**Hand-over note after the site visit**

The customer packs medical devices in a cleanroom. Dust comes in on people and on the boxes they carry. They want an air shower: a walk-through booth with a door at each end, which blows the dust off with jets of clean air. People outside must see whether it is occupied. Other plants will take the same booth; plan for 300 a year.

**Place and handling**
- Floor space is 1600 mm wide and 1300 mm deep, doors shut, everything that sticks out included.
- Both sides stand against walls. Service is from inside or from the two ends.
- It comes in upright through a doorway 2400 mm high, on a pallet truck that lifts it by 200 mm. At most 400 kg.

**Use**
- One person with a hand-carried load, 200 kg together. No trolleys.
- A clear way at least 600 mm wide past the open door.
- Jets of at least 20 m/s, also when the filters are due for change. Each jet can be aimed by hand, 20° to every side.
- Blowing time can be set up to 60 s.
- Never both doors open, and none while it blows. Without power, both doors must be free.
- An emergency stop inside, placed to ISO 13850 (0.6 to 1.7 m above the floor).

**Filters and supply**
- Jet air is filtered to H13 (EN 1822). The customer stocks panels of 610 x 610 x 70 mm with a foam gasket on one face.
- Whatever catches the coarse dust is washed monthly, and must come out without tools.
- Supply is 380 V three-phase, 50 Hz, from a five-pin 16 A IEC 60309 socket (3P+N+E).
- The room is at 5 to 40 °C. All surfaces are wiped with 70% isopropanol.

**Maker**
A stainless sheet-metal shop. It has no large press and buys no dies for large pieces. A small die is fine where thousands of a piece are needed.

## Design

**1. What the air must do**

I aim for 23 m/s, to keep a margin over 20. Six 30 mm jets a side have 6 x 707 = 4240 mm² of bore, so each side needs 0.00424 x 23 = 0.097 m³/s, or 350 m³/h. The jets take 0.5 x 1.2 x 23² = 320 Pa. I allow 260 Pa for a loaded filter, 70 for grille and pre-filter and 130 for the blower's outlet: 780 Pa in all.

**2. Two short air loops**

Each side cabinet has its own blower, filter and six nozzles. Air enters low, rises behind the filter and leaves through the wall.

- *One blower and one filter for both sides* would pass 700 m³/h through a 610 panel. Its loaded loss doubles to about 520 Pa, and the total reaches 1040 Pa.
- *A blower in the roof* needs some 250 mm for its 226 mm scroll and mounts, where my roof box has 115. The booth grows from 2145 to 2280 mm over its lifting eyes. On the truck that is 2480, and the doorway has 2400.

A cabinet is 300 deep. The filter's seat lies 180 behind the chamber's wall, which leaves room for the filter, its clamps and the nozzles. The 118.8 behind it takes the blower's 74 mm outlet. With an 800 mm chamber between, the booth is 1400 wide.

**3. Sheet that carries itself**

Columns, walls and shelves of 1.2 mm stainless 304 are folded and welded into boxes. A skeleton of 40 x 40 x 2 tube would need about 26 m at 2.4 kg/m, or 62 kg. On an estimated 344 kg that breaks the 400 kg limit.

The floor is 2 mm plate on four channels, with no gap over 150 mm between them. It is laid out for 2000 N. Four M10 eyes, each rated at 230 kg, take 850 N each.

**4. A filter seat that doesn't depend on the fitter**

The gasket must be squeezed evenly, or dust passes it. A 20 x 40 tube frame stands behind the seat. Four pillars 73.8 long stop the clamp bars, so beside them the 70 mm panel's 6 mm gasket ends at 3.8, squeezed by 37%, whatever the torque. At 0.8 N/mm the 630 mm span between pillars bows by about 0.3 mm (5wL⁴/384EI, I = 27 300 mm⁴). Clamping by torque alone would leave the squeeze to the fitter.

**5. Jets that hold their aim**

Each nozzle is a spun ball of 36 mm radius between a dish and a cup. It tilts 22° to every side. A greased silicone sponge ring seals it and holds the setting, so no clamp or tool is needed.

**6. Blowers**

The wheel is 180 mm across and has 36 blades. At 2800 rpm the blade tips run at 25.6 m/s; with a pressure coefficient of 2 that gives about 780 Pa. A bought 0.55 kW motor drives it directly. Four rubber mounts carry the blower, and a flexible connector joins it to the fan shelf.

**7. Doors**

The leaves hinge outward.

- *A sliding leaf* of 786 mm would park up to 393 + 786 = 1179 mm from the middle. That is 479 past the cabinet's side, and the width would be 1879 mm.
- *An inward swing* would sweep most of the 1000 mm depth in which the user stands.

Leaves are rectangular tube, 40 thick, with two toughened panes each. The folded frame floats 2 mm all round on its M5 screws in 9 mm holes, because folds and welds can add up to 1.6. Shims then set the gaps: 3.8 beside the leaf, 5.8 above and below.

**8. Locks that fail free**

A 1800 N magnet holds each door. It lets go without power, where a motor-driven bolt would need power to open. The magnet sits 673 mm from the hinge and the pull's far end 725, so forcing a door by its pull takes 1800 x 673 / 725 = 1670 N. The armature's screw sits in a backing plate 12 mm thick, 22 mm from one wall of the door's top rail and 117 from the other. The full 1800 N bends the plate with 1800 x 22 x 117 / 139 = 33 000 N mm. That is 77 MPa across the threaded hole and about twice as much at the hole's edge, where 304 yields at 210. A 6 mm plate would carry 310 MPa and yield. The stop button's contact feeds both magnets and the blowers' contactor. One press stops the air and frees the doors.

**9. Service from inside**

- The return panel hangs on two pins and comes off with four thumb screws, with the pre-filter on its back.
- The nozzle panel's opening passes the 610 filter.
- Breakers sit behind a cover in the left wall. Supply inlet, isolator and touch panel are on the rear face.

**Making, at 300 a year**

- *Sheet pieces:* laser-cut and folded, with no dies. Folds have an inside radius of one thickness, but 2.5 mm on the door frames and 4 mm at the blower scroll's tongue; the scroll's spiral is rolled. Corners of pans are relieved.
- *Door tubes and seat frames:* sawn and drilled. Backing plates inside the door tubes take the screws of hinges, closers and armatures.
- *Nozzles, inlet cones, stop well:* spun, so each is a round shell.
- *Blades:* 72 x 300 = 21 600 a year, which pays for a small die. Shoulders set the wheel's width.
- *Pillars, posts, hubs:* turned.
- *Glazing strips, gaskets and seals:* extruded, then cut or mitred.
- *Relay board:* two-layer FR4, etched and soldered.
- *Pulls:* bent tube. Their holes are drilled through one jig after welding.
- *Bought:* motors, filters, closers, hinges, magnets and their pads, glass, switchgear, sensors, lamp and fasteners.

**Assembly**

1. Weld base, cabinets, roof, frames, leaves and wheels; passivate; balance the wheels.
2. Bolt the cabinets to the base, then the roof to the cabinets.
3. Fit switchgear, supply and blowers.
4. Slide in the door frames, shim, screw and seal them. Lay the wiring.
5. Fit locks and door switches, pad the lock magnets, clamp the filters, close the wall panels.
6. Hang the leaves, add closers, glaze.
7. Close the roof. Test rotation, interlock, leaks and jet speed.

**Check against the brief**

| Target | Verdict |
|---|---|
| 1600 x 1300 mm | 1400 x 1139 over the pulls. Depth to be checked with the ramps, and with the plug and its cable in the supply inlet |
| 2400 mm doorway | Met: 2145 + 200 = 2345 |
| 400 kg | The modules add up to about 344. To be weighed |
| 200 kg on the floor | Laid out for 2000 N (204 kg); to be tested |
| Occupant seen from outside | Met: two panes of 602 x 726 mm in each door |
| Clear way 600 mm | Met: about 680 at the narrowest, between the open door's closer and the door switch |
| 20 m/s, loaded filter | 23 worked out; to be tested |
| Aim 20° | Met: 22° |
| H13, stocked panel | Seat fits; leak test on each booth |
| Blowing time 60 s | To be programmed: PLC timer, set on the touch panel |
| Interlock | To be programmed in the PLC, with only one door free at rest and none while it blows. Then to be tested, with both doors pulled at once |
| Free without power | Met: the magnets need current to hold |
| Stop at 0.6 to 1.7 m | Not shown: drawn at exactly 1.7 m, with no margin, so any error upward misses; the button must come down by more than the floor does |
| Coarse filter without tools | Met: four thumb screws free the panel, and the pre-filter slides out of its rails |
| Service from inside or the ends | Met: filters, blowers and switchgear come out through the chamber's walls; inlet and isolator are on the rear face |
| 380 V, 16 A socket | Met: 3.2 A |
| 5 to 40 °C | To be tested |
| Isopropanol | To be tested; the lamp's cover is polycarbonate, as acrylic may craze |
| 300 a year | The processes above need no die for a large piece; shop hours and cost are to be worked out |

Weak spots, and what must change:

- Headroom is 1855 mm under the closer's arm, so tall users stoop. The delivery doorway would allow only 55 mm more. A head can strike the steel arm, so the closers must move to the leaves' outer faces and run in flat slide rails, with a new stop for the open door to be worked out. That leaves 1880 under the lock magnets. Bare, they would be steel edges at 1890, so an angle of silicone sponge, 8 thick, covers the underside and the chamber side of each. The side toward the door stays bare, as the armature meets it, and so do 15 mm at each end: a tall user who comes in can still strike steel there. So the magnets must move from overhead to stand upright on the latch jambs, and their armatures to the latch stiles, with the backing of both to be worked out.
- The floor is a 47 mm step. Users with a box can trip on it, so it must come down on lower channels, with a ramp in the 150 mm of depth left at each end; height and slope are to be worked out.
- The blower has no pressure in reserve once the filter is loaded. Filters must be changed on the gauge's reading, and it reads only the right cabinet's filter. The left needs its own gauge, in the service cover. The wiring duct lies over that filter's fan-side tap, so the hose's way round it is to be worked out.
- The gasket's squeeze falls to about 30% midway between pillars. The filter's maker must say whether that seals; if not, seat rails and clamp bars must be deeper.
- The lock's backing plate is sized by a sum only. The one that replaces it in the latch stile needs a pull test at the full 1800 N.

**Floor, headroom and left gauge come first**

The model that follows has none of these three changes yet, and all of them hold up its release, as do the stop button's height, the gasket's squeeze and the lock's pull test.

design.py (build123d, millimetres) builds the pieces and their assembly, and ends with product, the parts list, where each made piece names the folder of its shop programs. Part 1 of 5:

FILE: design.py
"""Stainless air shower: two interlocked glazed doors, and a blower, HEPA filter and six nozzles in each side cabinet."""

from functools import cache
from itertools import pairwise
from math import acos, atan2, ceil, copysign, cos, degrees, radians, sin, sqrt, tan

from build123d import *


# ---- Main sizes
WIDTH, DEPTH, HEIGHT = 1400, 1000, 2100
SHEET, PLATE, SPUN = 1.2, 2, 1  # thicknesses; a bend's inside radius is one thickness
BEND = 2 * SHEET  # what a square bend takes of each leg
FLANGE = 20
CORNER_GAP = 0.2  # between the sides of a folded pan
EDGE = 0.5  # chamfer on turned pieces
CORNER_R, COVER_R, CUTOUT_R = 2, 4, 10  # of cut blanks, of those that are handled, and of large openings
BASE_H, ROOF_H, CABINET_W = 35, 115, 300
FLOOR_Z = 47
ROOF_Z = HEIGHT - ROOF_H
WALL_X = WIDTH / 2 - CABINET_W

# ---- Fasteners, by thread
PITCH = {3: 0.5, 4: 0.7, 5: 0.8, 6: 1, 10: 1.5}
CLEAR = {3: 3.4, 4: 4.5, 5: 5.5, 6: 6.6, 10: 11}
CLINCH_HOLE = {4: 5.4, 5: 6.4, 6: 8.7}
CLINCH_BODY = {4: (7.9, 2), 5: (8.7, 2), 6: (11, 4)}
BUTTON_HEAD = {3: (5.7, 1.65, 2), 4: (7.6, 2.2, 2.5), 5: (9.5, 2.75, 3), 6: (10.5, 3.3, 4)}
CAP_HEAD = {4: (7, 3), 5: (8.5, 4), 6: (10, 5)}
STANDOFF_D = {3: 4.2, 5: 7.1}
WASHER_T, LARGE_WASHER_T, NUT_H, LOCK_NUT_H = 1.6, 2.5, 5.2, 7
TAPPING_D, TAPPING_PILOT = 2.9, 2.3

# ---- Base
BEARER_W, BEARER_PITCH, BEARERS = 70, 220, 4  # no span of the floor is over 150
ANCHOR_Y, ANCHOR_D, ANCHOR_SLEEVE_D, PLINTH_LIP = 400, 12, 20, 15

# ---- Side cabinet: x runs from the chamber's wall into the cabinet, z from the ground
OPENING_Y, LIP_Y, REBATE = 380, 350, 16  # the rebate in which the panels lie
OUTER_SEAM_Y = 460
SEAMS = (FLOOR_Z + 1, 590, 1626, ROOF_Z - 1)
APRON, END_APRON = 60, 40  # shelf flanges behind the seams
FAN_SHELF_Z, PLENUM_SHELF_Z = SEAMS[1] + APRON / 2, SEAMS[2] - APRON / 2
BOLT_X, BOLT_Y = (50, 250), (-420, 0, 420)  # to base and roof
CABLE_WAY_Y, GROMMET_D, LID_WINDOW = 260, 30, (170, 600)
STIFFENER_L, STIFFENER_H, STIFFENER_PITCH = 690, 20, 320  # across the two walls of the plenum
GLAND_X, GLAND_Y, GLAND_D, GLAND_H = 110, 410, 16, 23
TAP_X, TAP_Y, TAP_D, TAP_H = (130, 240), -170, 8, 16  # pressure taps
BEAD_W, BEAD_H = 6, 3  # sealant
REACH_Y = LIP_Y - 50  # a fitter's hand passes the lip within this

# ---- Wall panels
PANEL_GAP = 2
PANEL_W = 2 * (OPENING_Y - PANEL_GAP)
PANEL_SCREW_Y, SEAM_SCREW_INSET, PANEL_HOLE = 361, 18, 8  # each screw floats 1.5 all round
SPACER_D, SPACER_POCKET_D, SPACER_POCKET_L = 14, 10, 9
PANEL_SCREW_L, SCREW_FLANGE_D, RETAINER_Z, RETAINER_D, RETAINER_GROOVE_D, RETAINER_T = 16, 11.8, 9, 9, 4, 0.7  # ISO 7380-2 and DIN 6799
PILOT_Y, PILOT_Z, PILOT_PIN_D, PILOT_PIN_L, PILOT_HOLE = 325, 571, 6, 25, 6.5  # the return panel hangs on two pins
PANEL_SCREW_Z = ((110, 530), (650, 955, 1260, 1565), (1690, 1920))
FOAM_W, FOAM_T, FOAM_SQUEEZE = 10, (3, 6, 3), 1 / 3  # the thick tape seals the plenum
FOAM_SEAMS = (SEAMS[0], SEAMS[1] - PANEL_GAP / 2, SEAMS[2] + PANEL_GAP / 2, SEAMS[3])
GRILLE_Z, SLOT_L, SLOT_W, SLOT_PITCH, SLOTS = 280, 45, 8, (66, 20), (8, 14)
BEAM_Z, SENSOR_D, SENSOR_L, SENSOR_TAB_W, SENSOR_NUT_T, SENSOR_WINDOW_D = FLOOR_Z + 450, 18, 56, 40, 4, 22
COVER_W, COVER_H, COVER_Z, COVER_LAP = 600, 250, 1820, 24
BUZZER_AT, GAUGE_AT = (-180, -20), (180, -20)  # on the control plate
WAIT_AT, GO_AT = (-30, 35), (30, 35)
STOP_AT = (85, FLOOR_Z + 1700 - COVER_Z)  # stop button and door release: on the control plate, away from both doorways and within the reach of ISO 13850
WELL_RIM_R, WELL_MOUTH_R, WELL_FLOOR_R, WELL_DEPTH, WELL_HOLE_R, WELL_ROOM_R = 49, 40, 24, 28, 42, 45  # it stands in a well
TOUCH_Z, ISOLATOR_X, SUPPLY_X = 1690, -510, -630  # outside: the touch panel on one side of the rear door, isolator and inlet on the other
GAUGE_D, GAUGE_BARBS, GAUGE_DEPTH = 66, 24, 48

# ---- Nozzles: z points into the chamber from the panel's face
NOZZLE_Y, NOZZLE_Z = 172, (790, 1110, 1430)
RIM_R, MOUTH_R, DISH_FLOOR_R, THROAT_R, DISH_DEPTH = 67, 54.5, 38, 31, 19
NOZZLE_HOLE_R, NOZZLE_STUD_R = 56, 61.5
BALL_R, BORE_R, SPOUT_L = 36, 15, 42
SPOUT_ANGLE, NOZZLE_SWING, SPUN_R = 36, 22, 3
INTAKE_R, INTAKE_DEPTH = 22, 26.5  # twice the spout's area
BALL_DEPTH = DISH_DEPTH + sqrt(BALL_R**2 - THROAT_R**2)
CUP_DEPTH, CUP_FLOOR_R, CUP_HOLE_R, CUP_CORNER_R = 54, 37, 33, 2
RING_BORE, RING_CORD, RING_DEPTH = 65, 5, 51.3  # sponge: squeezed by a third it presses with 30 N, and under 10 N aim the spout

# ---- Filters
HEPA, HEPA_T, HEPA_RIM, HEPA_GASKET_T, HEPA_GAP = 610, 70, 20, 6, 3.8  # EN 1822 panel; the gap is its squeezed gasket
HEPA_Z = (FAN_SHELF_Z + PLENUM_SHELF_Z) / 2
SEAT_X, HOUSING_Y, HOUSING_T = 180, 350, 1
SEAT_OPENING = HEPA - 2 * HEPA_RIM
SEAT_TUBE_H, SEAT_RAIL_L = 40, 660  # a closed frame of tube, as wide as the filter's rim, lies behind the gasket
LEDGE_L, LEDGE_W, HEPA_SIDE_PLAY = 400, 65, 3
BAR_L, BAR_W, BAR_H, BAR_SLOT = 660, 30, 15, (10, 7)
PILLAR_D, PILLAR_PIN_D, PILLAR_HOLE, PILLAR_THREAD, PILLAR_PILOT = 14, 10, 10.2, 12, 16
PILLAR_L, PILLAR_PIN_L = HEPA_T + HEPA_GAP, HOUSING_T + SEAT_TUBE_H + 3
PILLAR_PITCH = (HEPA + 2 * HEPA_SIDE_PLAY + PILLAR_D, HEPA - HEPA_RIM)
PREFILTER_W, PREFILTER_H, PREFILTER_T, PREFILTER_RIM = 595, 295, 22, 12
PREFILTER_RAIL_L, PREFILTER_PLAY = 140, 0.5

# ---- Blower: z runs along the shaft from the motor's flange, y is up
# The wheel turns anticlockwise about z, as the scroll opens. Its blade tips run at 25.6 m/s, and at a pressure coefficient of 2 give 780 Pa at 350 m3/h:
# 320 for six jets of 23 m/s, 130 lost at the outlet, 70 for grille and pre-filter, and up to 260 for a loaded HEPA filter.
BLOWER_X, BLOWER_Z, SCROLL_B = 148, 250, 90
CONNECTOR_L, CONNECTOR_FLANGE, CONNECTOR_SCREWS = 180, (86, 138), (60, 118)
OUTLET_X, OUTLET_W = 100, 74
OUTLET_Y = FAN_SHELF_Z - SHEET - CONNECTOR_L - BLOWER_Z
SCROLL_LEFT, SCROLL_LOW, SCROLL_HIGH, SCROLL_KNEE, TONGUE_Y = -112, -124, 102, 26, 78
SCROLL_RADII, SCROLL_LAND = (4, 100, 105, 116, 128), 5
MOUNT_PITCH = (160, 280)
CRADLE_W, CRADLE_L, CRADLE_Y = 204, 320, 70
HUB_D, HUB_FLANGE_D, HUB_FLANGE_T, HUB_PCD, HUB_SET_Z = 30, 60, 6, 46, 21
KEYWAY_TOP, SHAFT_WASHER_D = 9.3, 24  # DIN 6885 keyway for a 14 mm shaft, from the axis
WHEEL_D, WHEEL_EYE, WHEEL_Z, WHEEL_B, BLADES = 180, 138, 10, 68, 36
BLADE_ROOT, BLADE_PATH, BLADE_R, BLADE_PLAY, BLADE_SHOULDER = 72, ((0, 0), (10, -2.5), (15, 6)), 4, 0.15, 3
INLET_D, CONE_D, CONE_MOUTH, CONE_THROAT, CONE_L, CONE_R, CONE_PCD = 186, 216, 142, 130, 19, 13, 202
CONE_LIP = 2.5  # stiffens the throat
MESH, MESH_PITCH, MESH_ROWS, MESH_R = 10, 12, 12, 76

# ---- Motor IEC 71 B34, and the rubber mounts under the blower
MOTOR_FLANGE_D, MOTOR_PCD, MOTOR_THREAD, MOTOR_SPIGOT_D, MOTOR_SPIGOT_H = 105, 85, 11, 70, 2.5
SHAFT_D, SHAFT_L, SHAFT_THREAD, KEY_W, KEY_L, KEY_TOP = 14, 30, 10, 5, 20, 9
SHOULDER_D, SHAFT_SEAL_D = 17, 28
MOTOR_PILOT_D, FOOT_HOLE, FOOT_SHIM_T = 70.1, 7, 0.5  # the spigot centres the motor; shims then fill what gap is left under each foot
HUB_NOSE_D, HUB_L = 22, SHAFT_L + 0.5  # longer than the shaft's end, so that the washer clamps the hub on the shoulder
MOTOR_D, MOTOR_L, MOTOR_NECK_L, COWL_L, FIN_H, FIN_T, FINS = 138, 213, 37, 55, 8, 2.5, 36
BOX_Z, BOX_W, BOX_WALL, BOX_FLOOR, BOX_TOP, BOX_LID_T, BOX_PITCH, BOX_THREAD = -95, 94, 6, 72, 106, 6, 80, 10  # terminal box
BOX_BOSS, BOX_BOARD_T, BOX_STUD_X, BOX_STUD_L, BOX_STUD_PITCH = 3, 10, -6, 8, 16
AXIS_H, FOOT_Z, FOOT_PITCH, FOOT_X, FOOT_L, FOOT_T = 71, -90, (112, 90), (30, 44, 68), 110, 8
STOOL_W, STOOL_L, STOOL_WINDOW_D = 150, 120, 70
MOUNT_D, MOUNT_H, MOUNT_STUD = 20, 20, 18  # 76 N/mm each: the blower bounces at 24 Hz, and runs at 47

# ---- Roof: z from its underside
ROOF_LIP, LID_T = 22, 1
LID_Z = HEIGHT - SHEET
RIB_TOP, RIB_L = 50, 952
HATCH_X, HATCH_STIFFENER_PITCH, LID_SCREW_INSET, LID_SCREW_Y = 375, 420, 12, 160
POST_X, POST_Y, POST_D, POST_L, POST_THREAD, POST_PILOT = 650, 340, 25, ROOF_H - 2 * SHEET, 22, 27
SPREADER_X, SPREADER_W, SPREADER_H = (20, 296), 50, 25  # the channel under each post, across its cabinet
EYE_D, EYE_BORE, EYE_COLLAR_H, EYE_THREAD = 45, 25, 8, 17  # DIN 580 M10
LAMP_CUT, LAMP_DEPTH, LAMP_BEZEL, LAMP_BEZEL_T = (280, 140), 11, 20, 3

# ---- Switchgear, upright behind the left wall's service cover: z points out of its plate, x to the front door and y down
GEAR_X, GEAR_Z = 250, 1800  # the plate's face in the cabinet, and its middle
MOUNTING_PLATE, MOUNTING_T, MOUNTING_FLANGE, MOUNTING_SCREWS = (690, 280), 1.5, 16, (670, 180)
BRACKET_X, BRACKET_L = (320, 375), 220  # web and edge of the two that carry it
TRUNK_D = 18  # the control loom, which rises from the plate straight into the roof
RAIL_X, RAIL_L, RAIL_W, RAIL_H, RAIL_GRIP, RAIL_SCREW_PITCH = -80, 460, 35, 7.5, 5.5, 200  # EN 60715
DUCT_Y, DUCT_W, DUCT_H, DUCT_T, DUCT_SLOT, DUCT_PITCH = 110, 40, 60, 1.5, 10, 20
EARTH_AT, BRACKET_EARTH_AT, EARTH_D, LUG_T = (-332, -64), (360, -62), 6, 1
RAIL_DEVICES = {  # width along the rail, height, depth, height of the front, depth of the shoulders, clamps on each side
    "End stop": (8, 45, 30, 20, 20, 0), "Terminal": (5.2, 48, 42, 33, 32, 1), "Earth terminal": (5.2, 48, 42, 33, 32, 1),
    "Main breaker": (53.4, 85, 68, 45, 44, 3), "Control breaker": (17.8, 85, 68, 45, 44, 1), "Contactor": (45, 58, 73, 35, 51, 5),
    "Motor protector": (45, 90, 72, 45, 50, 5), "Power supply": (52.5, 90, 55, 45, 40, 6), "PLC": (110, 100, 70, 50, 48, 20),
}
MOTOR_TERMINALS = ["Terminal", "Terminal", "Terminal", "Earth terminal"]
RAIL_ROW = ["End stop", "Earth terminal", "Earth terminal", "Main breaker", "Control breaker", "Contactor", "Motor protector", "Motor protector",
            *MOTOR_TERMINALS, *MOTOR_TERMINALS, "Power supply", "PLC", "End stop"]
CLAMP_LEVEL, PLC_PORT = 0.55, (-38, 38)  # wire entries, as a share of the shoulders' depth; x and z of the RJ45 socket

# ---- Relay board
BOARD_AT, BOARD, BOARD_T, BOARD_R, BOARD_SCREWS, BOARD_HOLE, BOARD_LIFT = (268, 25), (150, 100), 1.6, 2, (140, 90), 3.2, 10
RELAYS = {"FAN": ("SAFE", "COIL"), "FRONT_LOCK": ("SAFE", "FRONT_MAGNET"), "REAR_LOCK": ("SAFE", "REAR_MAGNET"), "LIGHT": ("+24V", "LAMP")}  # coil: contact
PLC_INPUTS = ["FRONT_SHUT", "REAR_SHUT", "BEAM", "STOP_FREE", "MOTORS_OK"]
SOCKETS = {  # pluggable terminals 3.81: the edge that each faces, its place along that edge, and its nets from pin 1 on
    "J1": ("left", -23, ["24V_IN", "GND", "COIL", "GND", "+24V", "MOTORS_OK"]),
    "J2": ("left", 17, ["+24V", "GND", *RELAYS, "BUZZER", "WAIT", "GO"]),
    "J3": ("rear", -40, ["+24V", "GND", "GND", *PLC_INPUTS]),
    "J4": ("rear", 50, ["+24V", "GND"]),
    "J5": ("front", -56, ["LAMP", "GND"]),
    "J6": ("front", -39, ["+24V", "GND", "BEAM"]),
    "J7": ("front", -18, ["FRONT_MAGNET", "GND", "+24V", "FRONT_SHUT"]),
    "J8": ("front", 5, ["REAR_MAGNET", "GND", "+24V", "REAR_SHUT"]),
    "J9": ("front", 40, ["+24V", "+24V", "SAFE", "STOP_FREE", "WAIT", "GND", "GO", "GND", "+24V", "GND", "BUZZER", "GND"]),
}

# ---- Wiring
MOTOR_CABLE, SENSOR_CABLE, DATA_CABLE, HOSE = 7.5, 4.5, 5.5, 6  # diameters
TIE_BASE, TIE_H, PLATE_TIE_AT, WELL_TIE_AT = 28, 6, (-75, -30), (-5, -50)
TOUCH_PORTS, LAMP_TAGS, LAMP_TAG_L = 50, 6, 5
RJ45, RJ45_LATCH, RJ45_DEPTH = (11.9, 6.9), (6.2, 2.6), 13  # IEC 60603-7

# ---- Doors: from the middle of the opening in the wall's face, y runs into the chamber
LEAF_W, LEAF_H, LEAF_T = 786, 1920, 40
STILE_W, DOOR_RAIL_H = 80, 140
FRAME_GAP = 2  # beside and above the welded frame; shims fill it and set the gaps round the leaf
FRAME_X, OPENING_H = WALL_X - FRAME_GAP, ROOF_Z - FLOOR_Z - FRAME_GAP - PLATE
DOOR_Z = FLOOR_Z + OPENING_H / 2
PROUD, FRAME_LAP, FRAME_DEPTH, FRAME_R = 12, 30, 67, 2.5
FRAME_HOLE, FRAME_WASHER_T, FRAME_SCREW_L = 9, 1.2, 30  # the frame floats 2 all round on the M5 screws that pass it, the hinges' too; folds and welds add up to 1.6 at most
FRAME_SPACER_D, FRAME_SPACER_L = 14, 16  # they fill the hollow stop where screws pass
DOOR_STOP = FRAME_SPACER_L + SHEET
STOP_OUT = DOOR_STOP + FRAME_GAP  # the stop's face from the wall
LEAF_IN = LEAF_T - PROUD
LEAF_MID = LEAF_T / 2 - PROUD
SEAL_W, SEAL_H, SEAL_WALL, SEAL_GAP = 10, 6, 1.2, 5
SEAL_INSET = SHEET + FRAME_R + SEAL_W / 2
STOP_Y = LEAF_IN + SEAL_GAP
STOP_SCREW_Y, JAMB_SCREW_Z, HEAD_SCREW_X = (STOP_Y + FRAME_DEPTH) / 2, (-850, -300, 250, 800), (-280, -65, 150)
SHIM_Y, SHIM_W, SHIM_SLOT = (4, 63), 20, 7
STRAP_L, STRAP_W = 750, 38
WINDOW_W, WINDOW_H = LEAF_W - 2 * STILE_W, (LEAF_H - 3 * DOOR_RAIL_H) / 2
WINDOW_Z = (WINDOW_H + DOOR_RAIL_H) / 2
SWEEP_L, SWEEP_W, SWEEP_H, SWEEP_PITCH, SWEEP_FINS = LEAF_W - 6, 16, 5, 7, 3  # its fins pass 0.8 over the sill, and give way by 3
CAP_PLAY, CAP_VENT_D = 0.2, 3
HINGE_L, KNUCKLE_D, HINGE_PIN_D, HINGE_PIN_L, FLAG_T, FLAG_W = 140, 16, 10, 46, 3, 46
HINGE_Z = (-743, 443, 743)
HINGE_GAP = FRAME_X - SHEET - LEAF_W / 2
HINGE_X, HINGE_Y = -(LEAF_W + HINGE_GAP) / 2, -PROUD - KNUCKLE_D / 2 - 0.5
FLAG_SCREW_Y, FLAG_SCREW_PITCH = 15, 22
BACKING_T, PLUG_WELD_D, PLUG_WELD_PITCH = 5, 8, 90
PULL_D, PULL_WALL, PULL_SPAN, PULL_REACH, PULL_R = 19, 3, 180, 48, 30
PULL_X, PULL_Z = 240, 16
# The leaf's holes, the outer pull's threads and the inner pull's sockets are drilled through one jig, after bending and welding.
PULL_HOLE, INSERT_D, INSERT_L, INSERT_BEVEL = 11, PULL_D - 2 * PULL_WALL - 0.2, 12, 1.5
PULL_SOCKET_D, PULL_SOCKET_L = 14, 11
SPIGOT_D, SPIGOT_COLLAR, SPIGOT_COLLAR_D = 10, 10, PULL_SOCKET_D - 0.3
PULL_SET_L, SPIGOT_GROOVE_W, SPIGOT_L = 5, 4.2, LEAF_T - 0.4
SPIGOT_GROOVE_D = PULL_D - 2 * PULL_SET_L
CLOSER_X, CLOSER_Z, CLOSER_L, CLOSER_H, CLOSER_T, CLOSER_SCREWS = -200, 850, 168, 42, 44, (152, 19)
BACKING_W, BACKING_INSET, THICK_BACKING_T, LOCK_BACKING_T = 24, 4, 6, 12  # at 6 the lock's 1800 N would make its plate yield
HINGE_BACKING, SHOE_BACKING = (PLUG_WELD_PITCH + 20, BACKING_W), (BACKING_W, 140)
RAIL_BACKING = (DOOR_RAIL_H - 2 * BACKING_INSET, BACKING_W)  # behind closer and armature; it spans the top rail's face
CLOSER_PLUG_X, LOCK_PLUG_X = (-5, 45), (-45, 15)  # along those plates
ARM_L, ARM_Z, LINK_L, ELBOW_Z, LINK_Z = 212, 40, 182, 58, 80  # heights above the closer's middle
ARM_W, ARM_T, ARM_PIN_D, PINION_D = 20, 8, 10, 14
LINK_W, LINK_CRANK = 32, (75, 160)  # 300 N on the pull of the open door bend it over the buffer with 85 N m, or 62 MPa
SHOE_X, SHOE_Y, SHOE_T, SHOE_FOOT, SHOE_NECK_W, SHOE_SCREW_PITCH = -170, 105, 6, (144, 26), (90, 28), 60
PEG_REACH, PEG_D, BUFFER_D, BUFFER_H = 55, 14, 24, 12
DOOR_SWING = 95
LOCK_X, LOCK_L, LOCK_W, LOCK_T, LOCK_SCREW_PITCH = 278, 200, 25, 21, 50  # a narrow magnet under the frame's head, 1890 above the floor
LOCK_SINK_D, LOCK_SINK = 8, 5  # the screws' heads lie inside it
LOCK_PAD_W, LOCK_PAD_L, LOCK_PAD_T = 28, 170, 8  # a sponge angle, for heads that strike the magnet
MAGNET_BACKING, MAGNET_BACKING_T, MAGNET_BACKING_BORE = (60, 180), 4, 20  # on the roof's pan
ARMATURE_L, ARMATURE_W, ARMATURE_T, ARMATURE_PAD = 180, 20, 10, 2
GUIDE_PIN_D, GUIDE_PIN_L, GUIDE_PIN_PITCH, GUIDE_PIN_HOLE = 4, 8, 50, 4.3
SWITCH_Z, SWITCH_L, SWITCH_W, SWITCH_T, SWITCH_SCREWS, LEAD_HOLE, LEAD_GROMMET_D = 890, 50, 14, 12, 36, 8, 12

# ---- Glazing: x runs from the window's edge toward its middle, z out of the booth from the middle of the glass
BORDER_W = 20
GLASS_T, GLASS_INSET, GLASS_PLAY = 5, 12, 4
GASKET_BACK, GASKET_FIN_T, GASKET_FIN_LEAN, GASKET_FIN_Z = 1.5, 1, 1.5, (2, -2.5)  # the fins centre the pane, and fold under a large one
GASKET_WALL, GASKET_SQUEEZE, GASKET_RIB = 2, 0.4, 1  # only a rib at each lip is squeezed
GLAZING_WALL, COVER_STRIP_T = 1.5, 2.5
CLIP_T, CLIP_L, CLIP_LEAD, CLIP_BARB, CLIP_PLAY = 1, 7, 1.8, 0.7, 0.1  # the bead's barbed tongue bends by a strain of 1.8%
GLAZING_SCREW_PITCH, GLAZING_HOLE, GLAZING_ACCESS = 250, 3.2, 6.5
GASKET_X, GASKET_Z = GLASS_INSET - GLASS_PLAY, GLASS_T / 2 + GASKET_WALL
CATCH_X, CATCH_Z = GASKET_X - GLAZING_WALL - CLIP_BARB, GASKET_Z - CLIP_L

# ---- Bought controls: z points out of the sheet that carries them
SUPPLY_FLANGE, SUPPLY_FLANGE_T, SUPPLY_PITCH, SUPPLY_D, SUPPLY_DEPTH = 75, 6, 60, 45, 30
SHROUD_D, SHROUD_BORE, SHROUD_L, PIN_PCD, PIN_D, EARTH_PIN_D = 56.1, 50.5, 37, 26.5, 5, 7  # IEC 60309, 16 A, 3P+N+E, 6 h
ISOLATOR_PLATE, ISOLATOR_PLATE_T, ISOLATOR_PITCH, ISOLATOR_HOLE, ISOLATOR_THREAD = 67, 5, 36, 10, 12
ISOLATOR_BODY, ISOLATOR_BASE, ISOLATOR_STAGE, ISOLATOR_ON = 43, 18, 9.6, 90  # two stages of two poles; the knob's angle when on
KNOB_D, KNOB_H, KNOB_GRIP, KNOB_SHAFT = 29, 22, (64, 12), 6
HASP_Y, HASP_Z, HASP_W, HASP_T, SHACKLE_D = 23, 17, 14, 5, 7  # switched off, a padlock passes through grip and hasp
TOUCH_FRAME, TOUCH_CUT, TOUCH_SCREEN, TOUCH_FRONT, TOUCH_DEPTH = (140, 116), (123, 99), (95, 54), 6, 35
BARREL_D, BARREL_THREAD, BARREL_NUT_D, BARREL_NUT_H = 22, 13, 29, 6  # IEC 60947-5-1, for stop button and buzzer
STOP_COLLAR_D, STOP_COLLAR_H, STOP_TRAVEL = 29.5, 11, 5
MUSHROOM_D, MUSHROOM_H, MUSHROOM_TOP, MUSHROOM_STEM = 40, 19, 39, 18
CONTACT_W, CONTACT_L, CONTACT_DEPTH, CONTACT_ENTRY = 10, 38, 47, 39
BUZZER_HEAD_D, BUZZER_HEAD_H, BUZZER_DEPTH, BUZZER_CLAMPS = 29, 12, 38, 10
SIGNAL_D, SIGNAL_L, SIGNAL_BEZEL_D, SIGNAL_BEZEL_H, SIGNAL_LENS_D, SIGNAL_NUT_H = 16, 26, 18, 2, 10.5, 2.5

EX, EY, EZ = Vector(1, 0, 0), Vector(0, 1, 0), Vector(0, 0, 1)
UP, DOWN = (Align.CENTER, Align.CENTER, Align.MIN), (Align.CENTER, Align.CENTER, Align.MAX)
FLIP = Rot(180, 0, 0)


# ======== Places. A spot is where a fastener's head bears; its z points out of the work.
def at(origin, z=EZ, x=None):
    return Plane(origin, x_dir=x, z_dir=z).location


def grid(x_pitch, y_pitch, columns=2, rows=2):
    return [Pos((i - (columns - 1) / 2) * x_pitch, (j - (rows - 1) / 2) * y_pitch) for i in range(columns) for j in range(rows)]


def circle(d, count, start=0):
    return [Rot(0, 0, start + 360 * k / count) * Pos(d / 2, 0) for k in range(count)]


def on(seats, spots):
    return [seat * spot for seat in (seats if isinstance(seats, list) else [seats]) for spot in spots]


def raised(spots, height):
    return [spot * Pos(0, 0, height) for spot in spots]


def behind(spots, depth):
    return [spot * Pos(0, 0, -depth) * FLIP for spot in spots]


def on_wall(y, z, x=0):
    return at((x, y, z), -EX, -EY)


def heading(angle):
    return Vector(cos(radians(angle)), sin(radians(angle)))


def bearing(way):
    return degrees(atan2(way.Y, way.X))


def closer_pose(swing):
    """Pinion and elbow of the closer with the door open by so many degrees."""
    pinion = HINGE + (Vector(CLOSER_X, LEAF_IN + CLOSER_T / 2) - HINGE).rotate(Axis.Z, -swing)
    span = (pinion - SHOE).length
    spread = degrees(acos((LINK_L**2 + span**2 - ARM_L**2) / (2 * LINK_L * span)))
    return pinion, SHOE + heading(bearing(pinion - SHOE) + spread) * LINK_L


CRADLE_Z = BASE_H + SHEET + MOUNT_H
CABINETS = {"left": Rot(0, 0, 180) * Pos(WALL_X, 0), "right": Pos(WALL_X, 0)}
COLUMNS = {"left": "hinge column", "right": "latch column"}
CABINET_BOLTS = [Pos(x, y) for x in BOLT_X for y in BOLT_Y]
ANCHORS = on(Pos(CABINET_W / 2, 0), grid(0, 2 * ANCHOR_Y, 1))
MOUNTS = on(Pos(BLOWER_X, CRADLE_Y), grid(*MOUNT_PITCH))
CABLE_WAYS = on(Pos(CABINET_W / 2, 0), grid(0, 2 * CABLE_WAY_Y, 1))
GLANDS = on(Pos(GLAND_X, 0), grid(0, 2 * GLAND_Y, 1))
TAPS = [Pos(x, TAP_Y) for x in TAP_X]
POSTS = on(Pos(POST_X - WALL_X, 0), grid(0, 2 * POST_Y, 1))
POST_ENDS = [FLIP, Pos(0, 0, POST_L)]
OUTLET = Pos(BLOWER_X + OUTLET_X, 0)
PANEL_Z = [(low + high) / 2 for low, high in pairwise(SEAMS)]
PANEL_SCREWS = [[Pos(y, z - middle) for y in (-PANEL_SCREW_Y, PANEL_SCREW_Y) for z in heights] for middle, heights in zip(PANEL_Z, PANEL_SCREW_Z)]
PANEL_SCREWS[1] += grid(0, SEAMS[2] - SEAMS[1] - 2 * SEAM_SCREW_INSET, 1)  # these hold the plenum's top and bottom seams shut
COLUMN_SPACERS = [on_wall(y, z, REBATE + SHEET) for y in (-PANEL_SCREW_Y, PANEL_SCREW_Y) for heights in PANEL_SCREW_Z for z in heights]
APRON_SPACER = on_wall(0, APRON / 2 - SEAM_SCREW_INSET, REBATE + SHEET)
PILOT_PINS = grid(2 * PILOT_Y, 0, 2, 1)
PANEL_PILOTS = on(Pos(0, PILOT_Z - PANEL_Z[0]), PILOT_PINS)
NOZZLES = [Pos(y, z - PANEL_Z[1]) for z in NOZZLE_Z for y in (-NOZZLE_Y, NOZZLE_Y)]
NOZZLE_STUDS = circle(2 * NOZZLE_STUD_R, 3, 90)
GRILLE, COVER = Pos(0, GRILLE_Z - PANEL_Z[0]), Pos(0, COVER_Z - PANEL_Z[2])
COVER_SCREWS = grid((COVER_W - COVER_LAP) / 2, COVER_H - COVER_LAP, 3)
FILTER_SEAT = on_wall(0, HEPA_Z, SEAT_X)
PILLARS, PILLAR_ROWS, PILLAR_PAIR = grid(*PILLAR_PITCH), grid(0, PILLAR_PITCH[1], 1), grid(PILLAR_PITCH[0], 0, 2, 1)
SEAT_FRAME, SEAT_UPRIGHTS = Pos(0, 0, -HOUSING_T - SEAT_TUBE_H / 2), grid(HEPA - HEPA_RIM, 0, 2, 1)
SEAT_VENT = Pos(0, 0, -SEAT_TUBE_H / 2) * FLIP
LEDGE = Pos(0, -HEPA / 2)
WALL_STIFFENERS, HATCH_STIFFENERS = ([Rot(0, 0, turn) * Pos(0, -pitch / 2) for turn in (0, 180)] for pitch in (STIFFENER_PITCH, HATCH_STIFFENER_PITCH))
PREFILTER_SIDES = on(Pos(0, (PREFILTER_RAIL_L - PREFILTER_H) / 2), circle(PREFILTER_W + 2 * PREFILTER_PLAY, 2))
PREFILTER_FEET = on(grid(PREFILTER_W / 2, 0, 2, 1), circle(PREFILTER_H, 1, -90))
BLOWER = at((BLOWER_X, SCROLL_B / 2 + PLATE, BLOWER_Z), -EY, EX)
OUTLET_SCREWS = on(at((OUTLET_X, OUTLET_Y, (SCROLL_B - CONNECTOR_SCREWS[1]) / 2 + PLATE), EY, EX), grid(CONNECTOR_SCREWS[0], 0, 2, 1))
MOTOR_BOX = at((0, 0, BOX_Z), EY, EX)
MOTOR_ENTRY = MOTOR_BOX * at((BOX_W / 2 + BOX_BOSS, 0, (BOX_FLOOR + BOX_TOP) / 2), EX)
BOX_SCREWS = raised(on(MOTOR_BOX, grid(BOX_PITCH, BOX_PITCH)), BOX_TOP)
BOX_STUDS = {pole: MOTOR_BOX * Pos(BOX_STUD_X, k * BOX_STUD_PITCH, BOX_FLOOR + BOX_BOARD_T) for k, pole in enumerate(("U1", "V1", "W1", "PE"), -1)}
STOOL = at((0, -AXIS_H, FOOT_Z), -EY, EX)
FOOT_BOLTS = grid(*FOOT_PITCH)
BLADE_SEATS = circle(2 * BLADE_ROOT, BLADES)
MOTOR_SCREWS, HUB_PLUGS, CONE_SCREWS = circle(MOTOR_PCD, 4, 45), circle(HUB_PCD, 4, 45), circle(CONE_PCD, 3)
HUB_SEAT = Rot(0, 0, 90)  # brings the keyway over the key
HUB_SET_HOLES = [at(way * HUB_D / 2 + EZ * HUB_SET_Z, way) for way in (EX, -EY)]
HUB_SET_TIPS = [hole * Pos(0, 0, seat - HUB_D / 2) for hole, seat in zip(HUB_SET_HOLES, (KEY_TOP, SHAFT_D / 2))]  # on key and shaft

LID_EDGE_X, LID_EDGE_Y = WIDTH / 2 - LID_SCREW_INSET, DEPTH / 2 - LID_SCREW_INSET
SIDE_LID_SCREWS = [Pos(x, y) for x in (WALL_X - LID_SCREW_INSET, LID_EDGE_X) for y in (-LID_EDGE_Y, -LID_SCREW_Y, LID_SCREW_Y, LID_EDGE_Y)]
HATCH_SCREW_X = WALL_X - RIB_TOP + LID_SCREW_INSET
HATCH_SCREWS = grid(HATCH_SCREW_X, 2 * LID_EDGE_Y, 3) + grid(2 * HATCH_SCREW_X, 2 * LID_SCREW_Y)
HALVES = [Rot(0, 0, 180), Rot(0, 0, 0)]
LID_SCREWS = raised(on(HALVES, SIDE_LID_SCREWS) + HATCH_SCREWS, ROOF_H)
RIB_SCREWS = [s for s in LID_SCREWS if 0 < s.position.X < WALL_X and abs(s.position.Y) < RIB_L / 2]
END_SCREWS = [s for s in LID_SCREWS if s.position.X > WALL_X and abs(s.position.Y) < RIB_L / 2]
LIP_SCREWS = [s for s in LID_SCREWS if abs(s.position.Y) > RIB_L / 2]
RIB_WAYS = [at((WALL_X, y, ROOF_H / 2), EX) for y in (-CABLE_WAY_Y, CABLE_WAY_Y)]
LAMP_SCREWS = grid(LAMP_CUT[0] + LAMP_BEZEL, LAMP_CUT[1] + LAMP_BEZEL)
ISOLATOR, SUPPLY = (at((x, DEPTH / 2, TOUCH_Z), EY, -EX) for x in (ISOLATOR_X, SUPPLY_X))
SUPPLY_SCREWS, SUPPLY_PINS = grid(SUPPLY_PITCH, SUPPLY_PITCH), dict(zip(("PE", "L1", "L2", "L3", "N"), circle(PIN_PCD, 5, -90)))
ISOLATOR_SCREWS = grid(ISOLATOR_PITCH, ISOLATOR_PITCH)
ISOLATOR_STAGES = [-SHEET - ISOLATOR_BASE - k * ISOLATOR_STAGE for k in (0.5, 1.5)]
ISOLATOR_POLES = {side: [Pos(side * ISOLATOR_BODY / 2, y * ISOLATOR_BODY / 4, z) for z in ISOLATOR_STAGES for y in (1, -1)] for side in (-1, 1)}
RAIL_SCREWS = grid(RAIL_SCREW_PITCH, 0, 3, 1)
DUCTS = on(Pos(RAIL_X, 0), grid(0, 2 * DUCT_Y, 1))
PLC_JACK = at((PLC_PORT[0], -RAIL_DEVICES["PLC"][1] / 2, PLC_PORT[1]), -EY, EX)
TOUCH = at((CABINET_W / 2, DEPTH / 2, TOUCH_Z), EY, -EX)
TOUCH_JACK, TOUCH_SUPPLY = on(at((0, 0, -TOUCH_DEPTH), -EZ, EX), grid(TOUCH_PORTS, 0, 2, 1))
ROOF_FLOOR = ROOF_Z + SHEET
GEAR = at((-WALL_X - GEAR_X, 0, GEAR_Z), EX, -EY)
BRACKET_NUTS = grid(*MOUNTING_SCREWS)[2:]
TRUNK_WAY = Pos(GEAR_X - TIE_H - TRUNK_D / 2, CABLE_WAY_Y)
ROOF_WAYS = on(CABINETS["left"], [CABLE_WAYS[0], TRUNK_WAY]) + on(CABINETS["right"], CABLE_WAYS)

ENDS = {"front": 1, "rear": 2}
FRONT = Pos(0, -DEPTH / 2, DOOR_Z)
HINGE, SHOE = Vector(HINGE_X, HINGE_Y), Vector(SHOE_X, SHOE_Y)
OPEN_LINK = bearing(closer_pose(DOOR_SWING)[1] - SHOE)
PEG = heading(OPEN_LINK) * PEG_REACH + heading(OPEN_LINK - 90) * (LINK_W + BUFFER_D) / 2
STOP_X, STOP_Z = FRAME_X - DOOR_STOP, OPENING_H / 2 - DOOR_STOP
HINGE_JAMB, LATCH_JAMB = at((-FRAME_X, 0, 0), -EY, -EX), at((FRAME_X, 0, 0), -EY, EX)
HEAD, SILL = at((0, 0, OPENING_H / 2), -EY, EZ), at((0, 0, -OPENING_H / 2), -EY, -EZ)
HINGE_STILE, LATCH_STILE = (Pos(side * (LEAF_W - STILE_W) / 2, LEAF_MID, 0) for side in (-1, 1))
BOTTOM_RAIL, MIDDLE_RAIL, TOP_RAIL = (Pos(0, LEAF_MID, level * (LEAF_H - DOOR_RAIL_H) / 2) for level in (-1, 0, 1))
WINDOWS = {level: at((0, LEAF_MID, z), -EY, EX) for level, z in (("lower", -WINDOW_Z), ("upper", WINDOW_Z))}
HINGE_EDGE, LOW_EDGE, LATCH_EDGE, HIGH_EDGE = (Rot(0, 0, 90 * k) * Pos(-span / 2, 0) for k, span in enumerate((WINDOW_W, WINDOW_H) * 2))
WINDOW_EDGES = {"Upright": [HINGE_EDGE, LATCH_EDGE], "Level": [LOW_EDGE, HIGH_EDGE]}
GLAZING_SCREWS = on(at((0, 0, 0), EX, EY), grid(GLAZING_SCREW_PITCH, 0, 3, 1))
HINGE_STILE_PILOTS, LATCH_STILE_PILOTS = (on([window * edge for window in WINDOWS.values()], GLAZING_SCREWS) for edge in (HINGE_EDGE, LATCH_EDGE))
BOTTOM_RAIL_PILOTS, TOP_RAIL_PILOTS = on(WINDOWS["lower"] * LOW_EDGE, GLAZING_SCREWS), on(WINDOWS["upper"] * HIGH_EDGE, GLAZING_SCREWS)
MIDDLE_RAIL_PILOTS = on([WINDOWS["lower"] * HIGH_EDGE, WINDOWS["upper"] * LOW_EDGE], GLAZING_SCREWS)
HINGE_JAMB_SCREWS, LATCH_JAMB_SCREWS = ([at((side * STOP_X, STOP_SCREW_Y, z), -side * EX, EY) for z in JAMB_SCREW_Z] for side in (-1, 1))
HEAD_SCREWS = [at((x, STOP_SCREW_Y, STOP_Z), -EZ, EY) for x in HEAD_SCREW_X]
STRAP = Pos(0, FRAME_DEPTH - SHEET - STRAP_W / 2, OPENING_H / 2)
FRAME_FLAGS = [at((-FRAME_X + SHEET, FLAG_SCREW_Y, z - HINGE_L / 4), EX, EZ) for z in HINGE_Z]
LEAF_FLAGS = [at((-LEAF_W / 2, LEAF_MID, z + HINGE_L / 4), -EX, EZ) for z in HINGE_Z]
FLAG_SCREWS, PLUG_WELDS = grid(FLAG_SCREW_PITCH, 0, 3, 1), grid(PLUG_WELD_PITCH, 0, 2, 1)
OUTER_PULL, INNER_PULL = at((PULL_X, -PROUD, PULL_Z), -EY, EX), at((PULL_X, LEAF_IN, PULL_Z), EY, EX)
PULL_FEET = grid(PULL_SPAN, 0, 2, 1)
PULL_SET_SCREWS = [at((side * (PULL_SPAN - PULL_D) / 2, 0, SPIGOT_COLLAR / 2), -side * EX) for side in (-1, 1)]
CLOSER = at((CLOSER_X, LEAF_IN, CLOSER_Z), EY, EX)
SHOE_FIXINGS = on(at((SHOE_X, STOP_SCREW_Y, STOP_Z), -EZ, EX), grid(SHOE_SCREW_PITCH, 0, 3, 1))
SHOE_BACK = at((SHOE_X, STOP_SCREW_Y, STOP_Z), -EZ, EY)
CLOSER_BACKS = [at((CLOSER_X + side * CLOSER_SCREWS[0] / 2, LEAF_IN, TOP_RAIL.position.Z), EY, EZ) for side in (1, -1)]
LOCK_Z = STOP_Z - LOCK_W / 2
LOCK_BACK = at((LOCK_X, LEAF_IN, TOP_RAIL.position.Z), EY, EZ)
SHOE_THREADS = grid(0, SHOE_SCREW_PITCH, 1, 3)
CLOSER_THREADS = on(Pos(CLOSER_Z - TOP_RAIL.position.Z, 0), grid(CLOSER_SCREWS[1], 0, 2, 1))
LOCK_THREADS = [Pos(LOCK_Z - TOP_RAIL.position.Z, 0)]
CLOSER_PLUGS, LOCK_PLUGS = (on(seats, [Pos(x, 0) for x in along]) for seats, along in ((CLOSER_BACKS, CLOSER_PLUG_X), (LOCK_BACK, LOCK_PLUG_X)))
GUIDE_PINS = grid(0, GUIDE_PIN_PITCH, 1)
LOCK, SWITCH = at((LOCK_X, STOP_SCREW_Y, STOP_Z), -EZ, EY), at((STOP_X, STOP_SCREW_Y, SWITCH_Z), -EX, EY)
LOCK_SCREWS, SWITCH_FIXINGS = grid(0, LOCK_SCREW_PITCH, 1, 4), grid(0, SWITCH_SCREWS, 1)
MAGNET_BACK = LOCK * Pos(0, 0, -STOP_OUT - PLATE - SHEET)
HEAD_FIXINGS = HEAD_SCREWS + on(LOCK, LOCK_SCREWS)
SHIMS = [*raised(HINGE_JAMB_SCREWS + LATCH_JAMB_SCREWS, -DOOR_STOP), *raised(HEAD_FIXINGS, -DOOR_STOP - PLATE),
         *[at((-FRAME_X, STOP_SCREW_Y, screw.position.Z), EX, EY) for screw in on(FRAME_FLAGS, FLAG_SCREWS)]]
ARMATURE, ACTUATOR = at((LOCK_X, LEAF_IN, LOCK_Z), EY, EZ), at((STOP_X - SWITCH_W / 2 - 3, LEAF_IN, SWITCH_Z), EY, EX)


# ======== Features that many pieces share
def pierce(spots, d, reach=5):
    with Locations(*spots):
        Cylinder(d / 2, 2 * reach, mode=Mode.SUBTRACT)


def block(xs, ys, zs, mode=Mode.ADD):
    with Locations(tuple(sum(span) / 2 for span in (xs, ys, zs))):
        Box(*(abs(b - a) for a, b in (xs, ys, zs)), mode=mode)


def disc(d, low, high, mode=Mode.ADD):
    with Locations((0, 0, low)):
        Cylinder(d / 2, high - low, align=UP, mode=mode)


def folded(points, t=SHEET, radii=None):
    """Section of a folded sheet: one face runs through the points, and the metal lies to their left."""
    path = [Vector(*point) for point in points]
    ways = [(b - a).normalized() for a, b in pairwise(path)]
    lefts = [Vector(-way.Y, way.X) for way in ways]
    with BuildSketch() as section:
        with BuildLine():
            for side in (0, t):
                start = path[0] + lefts[0] * side
                for k, corner in enumerate(path[1:-1]):
                    turn = atan2(ways[k].cross(ways[k + 1]).Z, ways[k].dot(ways[k + 1]))
                    reach = ((radii[k] if radii else t) + (t if turn > 0 else 0)) * tan(abs(turn) / 2)
                    into = corner - ways[k] * reach + lefts[k] * side
                    Line(start, into)
                    start = corner + ways[k + 1] * reach + lefts[k + 1] * side
                    TangentArc(into, start, tangent=ways[k])
                Line(start, path[-1] + lefts[-1] * side)
            for end in (0, -1):
                Line(path[end], path[end] + lefts[end] * t)
        make_face()
    return section.sketch


def channel(width, depth, t=SHEET, lip=0):
    points = [(-width / 2, depth), (-width / 2, 0), (width / 2, 0), (width / 2, depth)]
    return folded([(lip - width / 2, depth), *points, (width / 2 - lip, depth)] if lip else points, t)


def angle(height, length):
    """An angle that stands on its welding flange."""
    with BuildPart() as part:
        extrude(Plane.YZ * folded([(-FLANGE, 0), (0, 0), (0, height)]), amount=length / 2, both=True)
    return part.part


def pan(length, width, depth, t=SHEET, lip=0):
    """A pan folded up on four sides, with relieved corners; the two sides along y may turn in as lips."""
    relief = 2 * t + 0.5
    with BuildPart() as part:
        extrude(Plane.YZ * channel(width, depth, t), amount=length / 2 - 2 * t, both=True)
        extrude(Plane.XZ * channel(length, depth, t, lip), amount=width / 2 - 2 * t, both=True)
        with Locations((0, 0, relief)):  # the sides run on to close the corners
            with Locations(*grid(0, width - t, 1)):
                Box(length - 2 * (t + CORNER_GAP), t, depth - relief, align=UP)
            with Locations(*grid(length - t, 0, 2, 1)):
                Box(t, width - 2 * (t + CORNER_GAP), depth - relief * (2 if lip else 1), align=UP)
    return part.part


def box_tube(plane, size, length):
    with BuildPart() as tube:
        with BuildSketch(plane):
            RectangleRounded(*size, BEND)
            offset(amount=-SHEET, mode=Mode.SUBTRACT)
        extrude(amount=length / 2, both=True)
    return tube.part


def other_hand(shape):
    with BuildPart() as part:
        mirror(shape, about=Plane.XZ)
    return part.part


def ring(outside, bore, length):
    with BuildPart() as part:
        disc(outside, 0, length)
        Hole(bore / 2)
    return part.part


def hexagon(flats, height, bore=0):
    with BuildPart() as part:
        Cylinder(0.58 * flats, height, align=UP)
        chamfer(part.edges().filter_by(GeomType.CIRCLE), min(0.06 * flats, height / 4))
        with BuildSketch():
            RegularPolygon(flats / 2, 6, major_radius=False)
        extrude(amount=height, mode=Mode.INTERSECT)
        if bore:
            Hole(bore / 2)
    return part.part


def key_socket(flats, top, depth):
    with BuildSketch(Plane.XY.offset(top), mode=Mode.PRIVATE) as socket:
        RegularPolygon(flats / 2, 6, major_radius=False)
    extrude(socket.sketch, amount=-depth, mode=Mode.SUBTRACT)


def picture_frame(width, height, rim, low, high):
    with BuildPart() as part:
        with BuildSketch(Plane.XY.offset(low)):
            Rectangle(width, height)
            Rectangle(width - 2 * rim, height - 2 * rim, mode=Mode.SUBTRACT)
        extrude(amount=high - low)
    return part.part


# ======== Base
def make_floor():
    with BuildPart() as floor:
        add(pan(2 * WALL_X, DEPTH, FLOOR_Z, PLATE), rotation=(180, 0, 0))
    return floor.part


def make_floor_bearer():
    with BuildPart() as bearer:
        extrude(Plane.YZ * channel(BEARER_W, FLOOR_Z - PLATE), amount=WALL_X - 2 * PLATE - 1, both=True)
    return bearer.part


def make_plinth():
    """It stands on its lips, under which the booth is shimmed level before it is anchored."""
    with BuildPart() as plinth:
        with Locations((CABINET_W / 2, 0)):
            add(pan(CABINET_W, DEPTH, BASE_H, lip=PLINTH_LIP), rotation=(180, 0, 0))
        pierce(CABINET_BOLTS + MOUNTS, CLINCH_HOLE[6])
        pierce(ANCHORS, ANCHOR_D)  # for M10 floor anchors
    return plinth.part


def make_anchor_sleeve():
    return ring(ANCHOR_SLEEVE_D, ANCHOR_D, BASE_H - SHEET)


# ======== Side cabinets
@cache
def column():
    """The front column of the right cabinet, without the hole for its door switch's lead."""
    outline = [(CABINET_W - FLANGE, -OUTER_SEAM_Y), (CABINET_W, -OUTER_SEAM_Y), (CABINET_W, -DEPTH / 2), (0, -DEPTH / 2),
               (0, -OPENING_Y), (REBATE, -OPENING_Y), (REBATE, -LIP_Y)]
    with BuildPart() as part:
        extrude(Plane.XY.offset(BASE_H) * folded(outline[::-1]), amount=ROOF_Z - BASE_H, dir=EZ)
        pierce([spot for spot in COLUMN_SPACERS if spot.position.Y < 0], STANDOFF_D[5])
        pierce(on(CABINETS["right"].inverse() * FRONT, raised(LATCH_JAMB_SCREWS, -STOP_OUT)), CLINCH_HOLE[5])
    return part.part


@cache
def make_front_latch_column():
    door = CABINETS["right"].inverse() * FRONT
    with BuildPart() as part:
        add(column())
        pierce(on(door, raised([SWITCH], -STOP_OUT)), LEAD_GROMMET_D)
    return part.part


def make_rear_latch_column():
    with BuildPart() as part:
        mirror(make_front_latch_column(), about=Plane.XZ)
        with Locations(TOUCH):
            Box(*TOUCH_CUT, 2 * SHEET, mode=Mode.SUBTRACT)
    return part.part


@cache
def make_front_hinge_column():
    flags = on(CABINETS["left"].inverse() * FRONT, FRAME_FLAGS)
    with BuildPart() as part:
        mirror(column(), about=Plane.XZ)
        pierce(on(flags, FLAG_SCREWS), CLEAR[5])
        pierce(on(flags, PLUG_WELDS), PLUG_WELD_D)
    return part.part


def make_rear_hinge_column():
    supply, isolator = on(CABINETS["left"].inverse(), [SUPPLY, ISOLATOR])
    with BuildPart() as part:
        mirror(make_front_hinge_column(), about=Plane.XZ)
        pierce([supply], SUPPLY_D + 1)
        pierce([isolator], ISOLATOR_HOLE)
        pierce(on(supply, SUPPLY_SCREWS) + on(isolator, ISOLATOR_SCREWS), CLEAR[4])
    return part.part


def make_outer_wall():
    with BuildPart() as wall:
        extrude(Plane.XZ * channel(2 * OUTER_SEAM_Y, FLANGE), amount=(ROOF_Z - BASE_H) / 2, both=True)
    return wall.part


def make_wall_stiffener():
    return angle(STIFFENER_H, STIFFENER_L)

@cache
def shelf(apron):
    """A shelf that fills the cabinet; its apron lies level with the columns' lips and seats the panels."""
    near, far, end = SHEET + BEND, CABINET_W - SHEET - BEND, DEPTH / 2 - SHEET - BEND
    with BuildPart() as part:
        extrude(Plane.YZ.offset(near) * channel(DEPTH - 2 * SHEET, FLANGE), amount=far - near, dir=EX)
        block((0, REBATE + near), (-OPENING_Y - near, OPENING_Y + near), (0, SHEET), Mode.SUBTRACT)
        for y in (-OUTER_SEAM_Y, OUTER_SEAM_Y):  # notches for the outer wall's seams
            block((CABINET_W - FLANGE - 2, far), (y - near, y + near), (0, SHEET), Mode.SUBTRACT)
        extrude(Plane.XZ * folded([(REBATE, apron), (REBATE, 0), (REBATE + FLANGE, 0)]), amount=LIP_Y - CORNER_GAP, both=True)
        extrude(Plane.XZ * folded([(far - 1, 0), (CABINET_W - SHEET, 0), (CABINET_W - SHEET, FLANGE)]), amount=OUTER_SEAM_Y - near, both=True)
    return part.part


def make_cabinet_floor():
    with BuildPart() as part:
        add(shelf(END_APRON))
        pierce(CABINET_BOLTS + MOUNTS, CLEAR[6])
        pierce(ANCHORS, ANCHOR_D)
    return part.part


def make_fan_shelf():
    drop = FAN_SHELF_Z - BEAM_Z
    with BuildPart() as part:
        add(shelf(APRON))
        with BuildSketch(Plane.YZ.offset(REBATE)):  # tab for the light beam's sensor
            with Locations((0, drop)):
                Rectangle(SENSOR_TAB_W, drop - APRON, align=(Align.CENTER, Align.MAX))
                Circle(SENSOR_TAB_W / 2)
                Circle(SENSOR_D / 2 + 0.25, mode=Mode.SUBTRACT)
        extrude(amount=SHEET)
        with Locations(OUTLET):
            Box(OUTLET_W, SCROLL_B, 2 * SHEET, mode=Mode.SUBTRACT)
        pierce(on(OUTLET, grid(*CONNECTOR_SCREWS)), CLINCH_HOLE[5])
        pierce(GLANDS, GLAND_D + 0.2)
        pierce([APRON_SPACER], STANDOFF_D[5])
        pierce(on(on_wall(0, FAN_SHELF_Z - PILOT_Z, REBATE), PILOT_PINS), PILOT_HOLE)
    return part.part


def make_plenum_shelf():
    with BuildPart() as part:
        add(shelf(APRON))
        pierce(GLANDS, GLAND_D + 0.2)
        pierce(TAPS, TAP_D + 0.2)
        pierce([APRON_SPACER], STANDOFF_D[5])
    return part.part


def make_cabinet_lid():
    with BuildPart() as part:
        add(shelf(END_APRON))
        pierce(CABINET_BOLTS, CLINCH_HOLE[6])
        pierce(POSTS, CLEAR[10])
        pierce([FLIP * TRUNK_WAY], GROMMET_D + FLANGE)
        with BuildSketch(), Locations((CABINET_W / 2, 0)):  # the cables come down through this window
            RectangleRounded(*LID_WINDOW, FLANGE)
        extrude(amount=SHEET, mode=Mode.SUBTRACT)
    return part.part


def make_lifting_channel():
    with BuildPart() as part:
        extrude(Plane.YZ.offset(SPREADER_X[0]) * channel(SPREADER_W, SPREADER_H, PLATE), amount=SPREADER_X[1] - SPREADER_X[0], dir=EX)
        pierce([Pos(POST_X - WALL_X, 0)], CLEAR[10])
    return part.part


def make_sealant_bead():
    wall, end, seam = CABINET_W - SHEET, DEPTH / 2 - SHEET, CABINET_W - FLANGE
    with BuildPart() as bead:
        with BuildSketch():
            Polygon((REBATE + SHEET, 0), (wall, 0), (wall, OUTER_SEAM_Y - SHEET), (seam, OUTER_SEAM_Y - SHEET), (seam, OUTER_SEAM_Y + SHEET),
                    (wall, OUTER_SEAM_Y + SHEET), (wall, end), (SHEET, end), (SHEET, OPENING_Y + SHEET), (REBATE + SHEET, OPENING_Y + SHEET), align=None)
            offset(amount=-BEAD_W, mode=Mode.SUBTRACT)
            Rectangle(2 * CABINET_W, 2 * LIP_Y, mode=Mode.SUBTRACT)
            with Locations((CABINET_W, 0)):
                Rectangle(CABINET_W, 2 * (HOUSING_Y + FLANGE), mode=Mode.SUBTRACT)
        extrude(amount=BEAD_H / 2, both=True)
    return bead.part


def make_floor_joint():
    """Fills the groove between floor and cabinet, in which dirt would gather."""
    with BuildPart() as joint:
        block((0, REBATE), (-OPENING_Y, OPENING_Y), (BASE_H, FLOOR_Z - 1))
        fillet(joint.edges().filter_by(Axis.Z).group_by(Axis.X)[-1], SHEET)
    return joint.part


# ======== Filters
def make_filter_housing():
    deep = SEAT_X - CABINET_W + SHEET + HOUSING_T
    hat = [(HOUSING_Y + FLANGE, deep), (HOUSING_Y, deep), (HOUSING_Y, 0), (-HOUSING_Y, 0), (-HOUSING_Y, deep), (-HOUSING_Y - FLANGE, deep)]
    with BuildPart() as housing:
        extrude(Plane.XZ * folded(hat, HOUSING_T), amount=(PLENUM_SHELF_Z - FAN_SHELF_Z) / 2, both=True)
        with BuildSketch():  # seat of a 610 x 610 HEPA panel
            RectangleRounded(SEAT_OPENING, SEAT_OPENING, CUTOUT_R)
        extrude(amount=-HOUSING_T, mode=Mode.SUBTRACT)
        pierce(PILLARS, PILLAR_HOLE)
    return housing.part


def make_seat_rail():
    """Rails and uprights carry the gasket's 0.8 N/mm to the pillars, and bow by under 0.3."""
    with BuildPart() as rail:
        add(box_tube(Plane.YZ, (HEPA_RIM, SEAT_TUBE_H), SEAT_RAIL_L))
        pierce(PILLAR_PAIR, PILLAR_HOLE, SEAT_TUBE_H)
    return rail.part


def make_seat_upright():
    with BuildPart() as upright:
        add(box_tube(Plane.XZ, (HEPA_RIM, SEAT_TUBE_H), SEAT_OPENING))
        pierce([SEAT_VENT], CAP_VENT_D)  # vent for welding
    return upright.part
